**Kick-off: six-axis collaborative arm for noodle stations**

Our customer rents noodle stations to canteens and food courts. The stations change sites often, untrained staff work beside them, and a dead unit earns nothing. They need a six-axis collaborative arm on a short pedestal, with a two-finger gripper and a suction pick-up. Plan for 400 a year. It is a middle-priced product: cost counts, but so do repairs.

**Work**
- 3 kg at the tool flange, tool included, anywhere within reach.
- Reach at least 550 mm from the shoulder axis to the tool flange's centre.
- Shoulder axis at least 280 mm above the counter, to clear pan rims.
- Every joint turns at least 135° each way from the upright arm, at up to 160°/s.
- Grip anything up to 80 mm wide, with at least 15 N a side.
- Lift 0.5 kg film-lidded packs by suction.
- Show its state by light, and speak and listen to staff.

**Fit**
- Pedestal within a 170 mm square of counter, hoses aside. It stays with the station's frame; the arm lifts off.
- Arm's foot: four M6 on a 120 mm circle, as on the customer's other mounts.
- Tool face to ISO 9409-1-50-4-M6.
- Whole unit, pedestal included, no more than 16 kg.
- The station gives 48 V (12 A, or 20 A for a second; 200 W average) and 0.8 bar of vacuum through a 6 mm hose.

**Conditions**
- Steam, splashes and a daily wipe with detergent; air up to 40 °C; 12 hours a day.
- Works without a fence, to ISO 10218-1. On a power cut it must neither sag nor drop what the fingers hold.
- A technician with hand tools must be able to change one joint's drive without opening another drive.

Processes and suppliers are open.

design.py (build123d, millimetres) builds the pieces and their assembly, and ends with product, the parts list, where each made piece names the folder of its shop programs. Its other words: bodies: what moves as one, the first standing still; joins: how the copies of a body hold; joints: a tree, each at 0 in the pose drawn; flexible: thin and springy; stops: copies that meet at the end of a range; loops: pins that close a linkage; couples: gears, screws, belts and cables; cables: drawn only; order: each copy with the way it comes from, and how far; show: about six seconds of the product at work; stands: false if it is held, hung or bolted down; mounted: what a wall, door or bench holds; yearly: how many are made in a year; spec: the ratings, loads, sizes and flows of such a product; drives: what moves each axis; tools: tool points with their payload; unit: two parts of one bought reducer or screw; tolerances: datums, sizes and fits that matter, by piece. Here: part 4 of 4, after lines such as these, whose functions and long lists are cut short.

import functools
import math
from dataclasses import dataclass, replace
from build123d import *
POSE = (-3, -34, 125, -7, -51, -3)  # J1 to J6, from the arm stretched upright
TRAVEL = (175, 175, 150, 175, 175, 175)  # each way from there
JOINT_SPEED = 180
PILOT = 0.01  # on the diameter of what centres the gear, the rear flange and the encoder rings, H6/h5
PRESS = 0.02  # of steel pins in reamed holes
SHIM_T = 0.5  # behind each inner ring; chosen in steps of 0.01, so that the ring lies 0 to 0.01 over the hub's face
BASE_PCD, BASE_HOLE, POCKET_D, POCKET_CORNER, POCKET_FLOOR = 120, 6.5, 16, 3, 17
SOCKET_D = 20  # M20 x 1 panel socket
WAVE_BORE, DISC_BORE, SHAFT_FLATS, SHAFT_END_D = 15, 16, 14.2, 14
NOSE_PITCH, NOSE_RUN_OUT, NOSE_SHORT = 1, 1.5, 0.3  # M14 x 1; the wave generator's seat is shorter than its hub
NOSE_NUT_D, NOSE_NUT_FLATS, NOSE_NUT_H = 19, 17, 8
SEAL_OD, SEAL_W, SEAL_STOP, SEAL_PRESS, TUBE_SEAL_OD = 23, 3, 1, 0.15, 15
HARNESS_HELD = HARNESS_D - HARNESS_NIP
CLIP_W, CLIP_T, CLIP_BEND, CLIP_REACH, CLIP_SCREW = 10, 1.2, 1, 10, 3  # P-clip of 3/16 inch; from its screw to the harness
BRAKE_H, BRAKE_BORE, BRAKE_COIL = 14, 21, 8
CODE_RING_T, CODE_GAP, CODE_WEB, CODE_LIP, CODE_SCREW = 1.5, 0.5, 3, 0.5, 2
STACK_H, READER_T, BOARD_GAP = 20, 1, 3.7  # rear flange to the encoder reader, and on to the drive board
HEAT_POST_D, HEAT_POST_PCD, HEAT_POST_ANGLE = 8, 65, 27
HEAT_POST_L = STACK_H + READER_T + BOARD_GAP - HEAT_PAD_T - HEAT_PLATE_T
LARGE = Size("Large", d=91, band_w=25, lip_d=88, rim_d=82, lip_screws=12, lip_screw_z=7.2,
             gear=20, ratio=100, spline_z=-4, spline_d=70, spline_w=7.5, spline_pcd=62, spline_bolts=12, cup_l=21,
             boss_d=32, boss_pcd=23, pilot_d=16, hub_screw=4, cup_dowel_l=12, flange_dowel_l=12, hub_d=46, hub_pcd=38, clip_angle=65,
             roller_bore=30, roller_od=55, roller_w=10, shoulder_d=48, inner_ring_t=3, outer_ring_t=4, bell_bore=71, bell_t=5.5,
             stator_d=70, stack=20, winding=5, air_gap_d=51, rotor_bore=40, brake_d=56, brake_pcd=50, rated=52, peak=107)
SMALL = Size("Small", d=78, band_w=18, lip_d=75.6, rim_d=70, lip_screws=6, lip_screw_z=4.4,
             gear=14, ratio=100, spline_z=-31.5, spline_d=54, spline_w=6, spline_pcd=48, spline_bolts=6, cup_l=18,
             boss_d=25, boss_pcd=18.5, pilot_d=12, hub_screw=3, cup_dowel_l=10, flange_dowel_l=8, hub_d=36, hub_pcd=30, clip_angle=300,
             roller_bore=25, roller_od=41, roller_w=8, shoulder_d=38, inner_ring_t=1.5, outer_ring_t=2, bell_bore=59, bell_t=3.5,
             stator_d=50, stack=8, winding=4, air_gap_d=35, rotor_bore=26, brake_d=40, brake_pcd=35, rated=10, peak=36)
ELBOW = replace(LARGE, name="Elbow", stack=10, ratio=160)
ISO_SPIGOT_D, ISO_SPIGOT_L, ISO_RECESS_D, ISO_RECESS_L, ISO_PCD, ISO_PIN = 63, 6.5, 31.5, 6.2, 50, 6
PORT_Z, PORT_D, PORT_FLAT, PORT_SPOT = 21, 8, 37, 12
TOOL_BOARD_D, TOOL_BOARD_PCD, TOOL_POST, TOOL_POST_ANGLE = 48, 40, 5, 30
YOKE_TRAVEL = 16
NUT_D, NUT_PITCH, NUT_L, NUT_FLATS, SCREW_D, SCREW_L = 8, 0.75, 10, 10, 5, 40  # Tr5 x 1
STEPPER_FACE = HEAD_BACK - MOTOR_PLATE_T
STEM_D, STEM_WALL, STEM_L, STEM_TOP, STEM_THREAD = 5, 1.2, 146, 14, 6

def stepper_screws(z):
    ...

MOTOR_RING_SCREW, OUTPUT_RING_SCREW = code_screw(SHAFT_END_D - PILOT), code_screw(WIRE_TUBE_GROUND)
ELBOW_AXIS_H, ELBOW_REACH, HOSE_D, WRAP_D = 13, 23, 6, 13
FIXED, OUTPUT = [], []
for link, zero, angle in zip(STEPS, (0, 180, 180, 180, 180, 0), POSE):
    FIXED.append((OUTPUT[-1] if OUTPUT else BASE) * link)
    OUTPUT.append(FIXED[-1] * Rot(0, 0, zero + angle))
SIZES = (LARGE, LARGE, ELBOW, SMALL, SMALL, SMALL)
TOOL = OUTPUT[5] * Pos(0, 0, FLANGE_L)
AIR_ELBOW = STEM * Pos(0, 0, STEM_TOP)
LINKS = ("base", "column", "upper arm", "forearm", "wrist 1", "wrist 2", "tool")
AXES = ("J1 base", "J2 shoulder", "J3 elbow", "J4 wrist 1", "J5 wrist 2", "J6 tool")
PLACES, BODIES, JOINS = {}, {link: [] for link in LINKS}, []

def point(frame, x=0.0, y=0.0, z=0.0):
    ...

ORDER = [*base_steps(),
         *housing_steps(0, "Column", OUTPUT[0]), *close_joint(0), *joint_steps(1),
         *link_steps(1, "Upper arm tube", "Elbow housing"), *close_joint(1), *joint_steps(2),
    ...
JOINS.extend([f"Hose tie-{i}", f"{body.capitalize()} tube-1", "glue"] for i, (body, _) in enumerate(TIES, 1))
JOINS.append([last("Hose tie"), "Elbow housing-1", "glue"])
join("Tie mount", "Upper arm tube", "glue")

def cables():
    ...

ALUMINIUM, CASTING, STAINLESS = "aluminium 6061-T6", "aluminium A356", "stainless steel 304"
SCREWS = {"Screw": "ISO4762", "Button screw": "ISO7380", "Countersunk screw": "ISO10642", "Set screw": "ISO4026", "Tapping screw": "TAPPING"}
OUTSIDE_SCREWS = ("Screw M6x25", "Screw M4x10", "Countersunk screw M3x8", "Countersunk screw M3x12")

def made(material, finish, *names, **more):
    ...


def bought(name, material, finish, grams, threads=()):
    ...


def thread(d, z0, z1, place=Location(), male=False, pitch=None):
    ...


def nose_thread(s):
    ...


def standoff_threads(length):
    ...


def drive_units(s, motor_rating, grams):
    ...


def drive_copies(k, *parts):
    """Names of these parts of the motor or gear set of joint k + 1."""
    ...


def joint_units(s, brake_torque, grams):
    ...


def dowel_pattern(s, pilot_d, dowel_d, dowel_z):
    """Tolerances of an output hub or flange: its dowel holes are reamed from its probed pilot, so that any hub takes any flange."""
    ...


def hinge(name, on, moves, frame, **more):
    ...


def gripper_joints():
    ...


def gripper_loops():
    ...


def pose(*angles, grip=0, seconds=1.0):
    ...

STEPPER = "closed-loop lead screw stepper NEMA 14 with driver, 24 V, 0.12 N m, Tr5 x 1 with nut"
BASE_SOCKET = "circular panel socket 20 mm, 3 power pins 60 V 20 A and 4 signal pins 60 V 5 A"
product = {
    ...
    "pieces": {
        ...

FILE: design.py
        **made("FR4", "green plastic", "Drive board", "Tool board", "Light board"),
        **made(ALUMINIUM, "aluminium", "Small output flange", *[f"{n} {part}" for n in ("Large", "Small") for part in ("motor housing", "rear flange", "gear housing", "outer retainer")]),
        **made(ALUMINIUM, "aluminium", "Elbow motor housing"),
        **made("aluminium 7075-T6", "aluminium", "Large output hub", "Small output hub", "Large output flange"),
        **made("aluminium 7075-T6", "aluminium", "Shaft nut", threads=[thread(SHAFT_END_D, NOSE_RUN_OUT, NOSE_NUT_H - SEAL_W, pitch=NOSE_PITCH)]),
        **made("alloy steel 42CrMo4", "ground steel", "Large motor shaft", threads=[nose_thread(LARGE)]),
        **made("alloy steel 42CrMo4", "ground steel", "Elbow motor shaft", threads=[nose_thread(ELBOW)]),
        **made("alloy steel 42CrMo4", "ground steel", "Small motor shaft", threads=[nose_thread(SMALL)]),
        **made("alloy steel 42CrMo4", "nickel", "Large inner retainer", "Small inner retainer"),  # as sold, 30 HRC
        **made(STAINLESS, "stainless steel", *[f"{n} {part}" for n in ("Large", "Small") for part in ("clamp ring", "wire tube")], "Elbow wire tube"),
        # The hollow wave generators, the small spline's flange, the thin brakes and the encoders are their suppliers' versions for robot joints.
        # The motors of J1 to J3 are named by their lasting torque in the closed joint, and by the speed that they are wound for.
        **drive_units(LARGE, "0.8 N m, 3000 rpm", (130, 40, 84, 311, 144)),
        **drive_units(ELBOW, "0.5 N m, 4800 rpm", (130, 40, 84, 193, 72)),
        **drive_units(SMALL, "0.25 N m", (55, 18, 30, 84, 33)),
        **joint_units(LARGE, 1.2, (71, 49, 200, 15)),
        **joint_units(SMALL, 0.3, (29, 21, 95, 8)),
        # Machine screws are class 12.9 (countersunk and button heads 10.9, stainless ones A4-80); they and the nuts are set and sealed in medium threadlocker
        **{name: {"bought": f"{SCREWS[name.rsplit(' ', 1)[0]]} {name.rsplit(' ', 1)[1]}", "finish": "stainless steel" if name in OUTSIDE_SCREWS else "zinc steel"}
           for name in PLACES if name.rsplit(" ", 1)[0] in SCREWS},
        **{name: {"bought": "ISO2338 " + name.split()[1]} for name in PLACES if name.startswith("Dowel")},
        **{f"{s.name} {part} dowel": bought(f"hardened dowel pin {s.hub_screw} m6 x {length}, steel, ISO 8734", "hardened steel, 60 HRC", "ground steel", round(0.0061 * s.hub_screw ** 2 * length, 2))
           for s in (LARGE, SMALL) for part, length in (("cup", s.cup_dowel_l), ("flange", s.flange_dowel_l))},
        **{f"{s.name} bearing shim": bought(f"graded precision shim {s.roller_bore} x {s.race_d:g} x {SHIM_T}", "spring steel", "bright steel", grams) for s, grams in ((LARGE, 2.1), (SMALL, 0.9))},
        "Nut M4": {"bought": "ISO10511 M4", "finish": "stainless steel"},
        "Nut M8": {"bought": "ISO4035 M8", "finish": "stainless steel"},
        "Motor bearing outer ring": {"bought": "BEARING 6803"},
        "Motor bearing inner ring": {"bought": "BEARING 6803"},
        "Shaft seal": bought("shaft seal 17 x 23 x 3", "rubber FKM", "brown rubber", 1.5),
        "Tube seal": bought("shaft seal 10 x 15 x 3", "rubber FKM", "brown rubber", 0.7),
        "Ram scraper": bought("rod wiper seal 12 x 16 x 3, food grade", "rubber FKM", "brown rubber", 0.6),
        "Head O-ring": {"bought": "ORING 61x1.5", "material": "rubber EPDM"},
        # Its preload exceeds the wave generator's thrust of 107 N at peak torque
        "Wave washer": {**bought("wave washer for a 26 mm bearing, three waves, 0.5 thick, preset, free height 2.2, 120 N at 1.4", "spring steel", "blackened steel", 0.6), "flexible": True},
        "Tail bush": bought("wrapped composite bush 10 x 12 x 10", "mild steel strip with sintered bronze and PTFE lining", "tin-plated steel", 2.6),
        "Motor encoder ring": bought("magnetic encoder ring 34 on a set screw hub, bore 14, 17 bit", "aluminium, magnetised rubber", "black anodised aluminium", 9, [thread(CODE_SCREW, 0, -3, MOTOR_RING_SCREW)]),
        "Output encoder ring": bought("magnetic encoder ring 24 on a set screw hub, bore 10, absolute 19 bit", "aluminium, magnetised rubber", "black anodised aluminium", 3, [thread(CODE_SCREW, 0, -3, OUTPUT_RING_SCREW)]),
        "Encoder reader": bought("two-track magnetic encoder reader, hollow, 3.3 V, SPI", "FR4", "green plastic", 6),
        **{name: bought(f"male-female hexagon standoff M2.5 x {length}", "brass", "brass", 0.12 * length + 0.1, standoff_threads(length))
           for name, length in (("Short standoff", STACK_H - BRAKE_H), ("Long standoff", STACK_H), ("Tool standoff", TOOL_POST))},
        "Heat post": bought(f"male-female round standoff M2.5, {HEAT_POST_D} x {HEAT_POST_L:g}", "aluminium", "aluminium", 2.9, standoff_threads(HEAT_POST_L)),
        "Heat pad": bought("soft thermal gap pad 15 x 15 x 2.5, 5 W/mK, insulating, self-adhesive", "acrylic rubber", "#8fa6c0 rubber", 1.2),
        "Base socket": bought(BASE_SOCKET, "zinc alloy, nickel plated", "nickel", 19, [thread(SOCKET_D, 0, 13, male=True, pitch=1)]),
        "Base socket nut": bought("panel nut M20 x 1", "brass, nickel plated", "nickel", 2.4, [thread(SOCKET_D, 0, 2, pitch=1)]),
        "Loudspeaker": bought("box loudspeaker 40 x 20, 8 ohm, 1 W, with microphone and self-adhesive waterproof membrane", "ABS", "black plastic", 7),
        "Teach button": bought("sealed push button M8, 24 V, 0.1 A", "stainless steel", "dark grey plastic", 3, [thread(PORT_D, 0, -6, male=True, pitch=0.5)]),
        "Tool socket": bought("circular connector M8, 8 pins, panel, 30 V, 1.5 A", "brass, nickel plated", "nickel", 5, [thread(PORT_D, 0, -6, male=True, pitch=0.5), thread(PORT_D, 2, 8, male=True, pitch=1)]),
        "Tool plug": bought("circular cable plug M8, 8 pins, 30 V, 1.5 A", "TPU", "black plastic", 8, [thread(PORT_D, 3, 8, pitch=1)]),
        "Lead bush": bought("nylon cable bush for a 4 mm hole", "PA6", "black plastic", 0.04),
        "Hub bush": bought("nylon cable bush for an 8 mm hole", "PA6", "black plastic", 0.1),
        "Harness clip": {**bought(f"nylon P-clip {HARNESS_HELD:g} mm, {CLIP_W} wide, M{CLIP_SCREW}, black", "PA6", "black plastic", 0.6), "flexible": True},
        "Grommet": bought("strain relief grommet for a 7 mm hole, round cord 4, 3 mm panel", "rubber EPDM", "black rubber", 0.3),
        "Gripper motor": bought(STEPPER, "steel, aluminium", "black paint", 130, [thread(3, 0, -5.5, place) for place in stepper_screws(STEPPER_FACE)]),
        "Lead screw": bought(STEPPER, "stainless steel", "stainless steel", 35),
        "Lead screw nut": bought(STEPPER, "bronze", "brass", 3, [thread(NUT_D, 0, NUT_L, male=True, pitch=NUT_PITCH)]),
        "Band clamp": {**bought("stainless band clamp 70 x 28, two bolts", STAINLESS, "stainless steel", 45), "flexible": True},
        # Thread sealant closes both ends of the stem, and holds the elbow toward its hose
        "Air elbow": bought("push-in elbow M5 female, 6 mm tube", "PBT, brass", "#1c74c4 plastic", 9, [thread(STEM_D, -5, 1)]),
        "Suction cup": bought("bellows suction cup 35 mm, 1.5 folds, silicone, M5 female, 32 N", "silicone", "#d5dce2 rubber", 12, [thread(STEM_D, 5, -1)]),
        "Hose tie": bought("adhesive tie mount 19 x 19 with cable tie 3.6", "PA6", "#ece9dc plastic", 1.5),

        "Tie mount": bought("adhesive tie mount 19 x 19", "PA6", "#ece9dc plastic", 0.9),
    },
    "bodies": BODIES,
    "joins": JOINS,
    "tolerances": {**{f"{s.name} output hub": dowel_pattern(s, s.pilot_d - PILOT, s.hub_screw - PRESS, s.hub_top - 2) for s in (LARGE, SMALL)},
                   **{f"{s.name} output flange": dowel_pattern(s, s.pilot_d, s.hub_screw + PILOT, s.hub_top + 2) for s in (LARGE, SMALL)}},
    # The ranges are the controller's limits for the bare arm. At the station, the pedestal and the outer hose narrow them
    "joints": [*[hinge(AXES[k], LINKS[k], LINKS[k + 1], FIXED[k], range=[-TRAVEL[k] - POSE[k], TRAVEL[k] - POSE[k]]) for k in range(6)],
               *[hinge(f"J{k + 1} rotor", LINKS[k], f"J{k + 1} rotor", FIXED[k] * Pos(0, 0, SIZES[k].stack_z)) for k in range(6)], *gripper_joints()],
    "loops": gripper_loops(),
    "stops": [{"joint": "grip", "at": 0, "between": ["Yoke-1", "Pivot pin-2"]}, {"joint": "grip", "at": round(YOKE_TRAVEL, 2), "between": ["Yoke-1", "Gripper head-1"]}],
    "couples": [*[{"follows": f"J{k + 1} rotor", "drive": AXES[k], "ratio": -s.ratio, "unit": True,
                   "between": drive_copies(k, "wave generator", "flexspline")} for k, s in enumerate(SIZES)],
                {"follows": "lead screw", "drive": "grip", "ratio": 360, "unit": True, "between": ["Lead screw-1", "Lead screw nut-1"]}],
    "drives": [*[{"joint": AXES[k], "by": drive_copies(k, "stator", "rotor"), "rated": s.rated, "peak": s.peak, "speed": JOINT_SPEED, "brake": True}
                 for k, s in enumerate(SIZES)],
               {"joint": "grip", "by": ["Gripper motor-1", "Lead screw-1"], "rated": 150, "peak": 210, "speed": 12}],
    "tools": [{"on": "Tool flange-1", "at": point(TOOL), "payload_kg": 3}],  # the rating includes the tool, which leaves 2 kg at the pads
    # Rails
    #   48 V, 12 A steady and 20 A for a second, 200 W in work: from the cabinet at the base socket, then board to board on four 0.5 mm2 FEP cores a pole (red, black).
    #     Each core has its own 6.5 A contact, which so carries 3 A, and 5 A at the peak. The black cores are the only return, and no switch opens them.
    #     The cabinet holds its isolating supply, its slow 12 A fuse and the braking resistor, and plans the moves within this power; the socket's third pin and shell earth the base.
    #   Brake rail, 48 V, 0.85 A to release and 0.25 A to hold: from the same supply, ahead of the motors' contactors, on two cores of the bus cable (yellow).
    #   Stop line: a third core of that cable. The two-channel stop button opens it, the brake rail and the contactors, each by itself, so no motor can feed a brake.
    #     All six brakes fall in, and either line alone shuts every gate driver, without software. A key switch restores only the brake rail, to free a joint without drive power.
    #   3.3 V, 0.3 A: a converter on each drive board, from either rail, and on the tool board, for controller, bus and encoders.
    #   24 V, 1 A: a converter on the tool board, behind a 1.5 A fuse, for the tool socket.   5 V, 1 A: a converter on the light board, for LEDs and voice.
    #   CAN is a twisted pair of the bus cable, and ends in 120 ohm on the tool board.
    # Loads
    #   Motors J1 to J3 (7.2 A, 14 A for a second) and J4 to J6 (3.4 A, 7 A): the six 50 A MOSFETs of the joint's drive board; three leads, each on three or four contacts.
    #   Brakes (48 V; 0.17 A on J1 to J3, 0.11 A on J4 to J6): the drive board's 0.5 A fuse and watched low-side switch, held at half duty; blue pair.
    #   Motor and output encoders: the drive board's SPI port; ribbon from the reader. Collisions are sensed by its three shunts, and overload by its thermistor.
    #   Teach button and tool socket: the tool board; white leads.   Gripper motor (24 V, 0.8 A, own driver, RS-485): black M8 cable.
    #   Light board: two pairs from the drive board of J2, behind a 1 A fuse of its own.   Loudspeaker and microphone: the light board; a pair each.
    #   Suction cup: the wrapped line from the station's ejector, check valve and vacuum switch.
    "cables": cables(),
    # The silicone bands are "opened" by stretching. The tool board is plugged with its flange held beside the wrist, and the spare lead coils in as the flange goes on.
    # Each harness is threaded with bare crimps, gripped and clipped with its joint at mid travel, and then gets its plug housings
    "order": ORDER,
    "show": [pose(-12, -14, -30, -22, 12, 3), pose(-12, -14, -30, -22, 12, 3, grip=12, seconds=0.5), pose(0, 22, -5, -41, 30, 3, grip=12),
             pose(50, 0, -25, -39, 45, 3, grip=12, seconds=1.5), pose(50, 0, -25, -39, 45, 60, grip=12), pose(0, 0, 0, 0, 0, 0, seconds=1.5)],
    "stands": False,
    "mounted": ["Pedestal tube-1"],  # welded to the station's frame
    "spec": {"grams": 12600, "volts": 48, "watts": 200, "mates": [["Tool flange-1", f"PCD {ISO_PCD}"], ["Base-1", f"PCD {BASE_PCD}"]],
             "flows": [{"of": "air", "bar": 0.8, "in": point(AIR_ELBOW, z=-STEM_L - 5), "out": point(AIR_ELBOW, 4, 0, ELBOW_AXIS_H), "bore": 2}]},
}
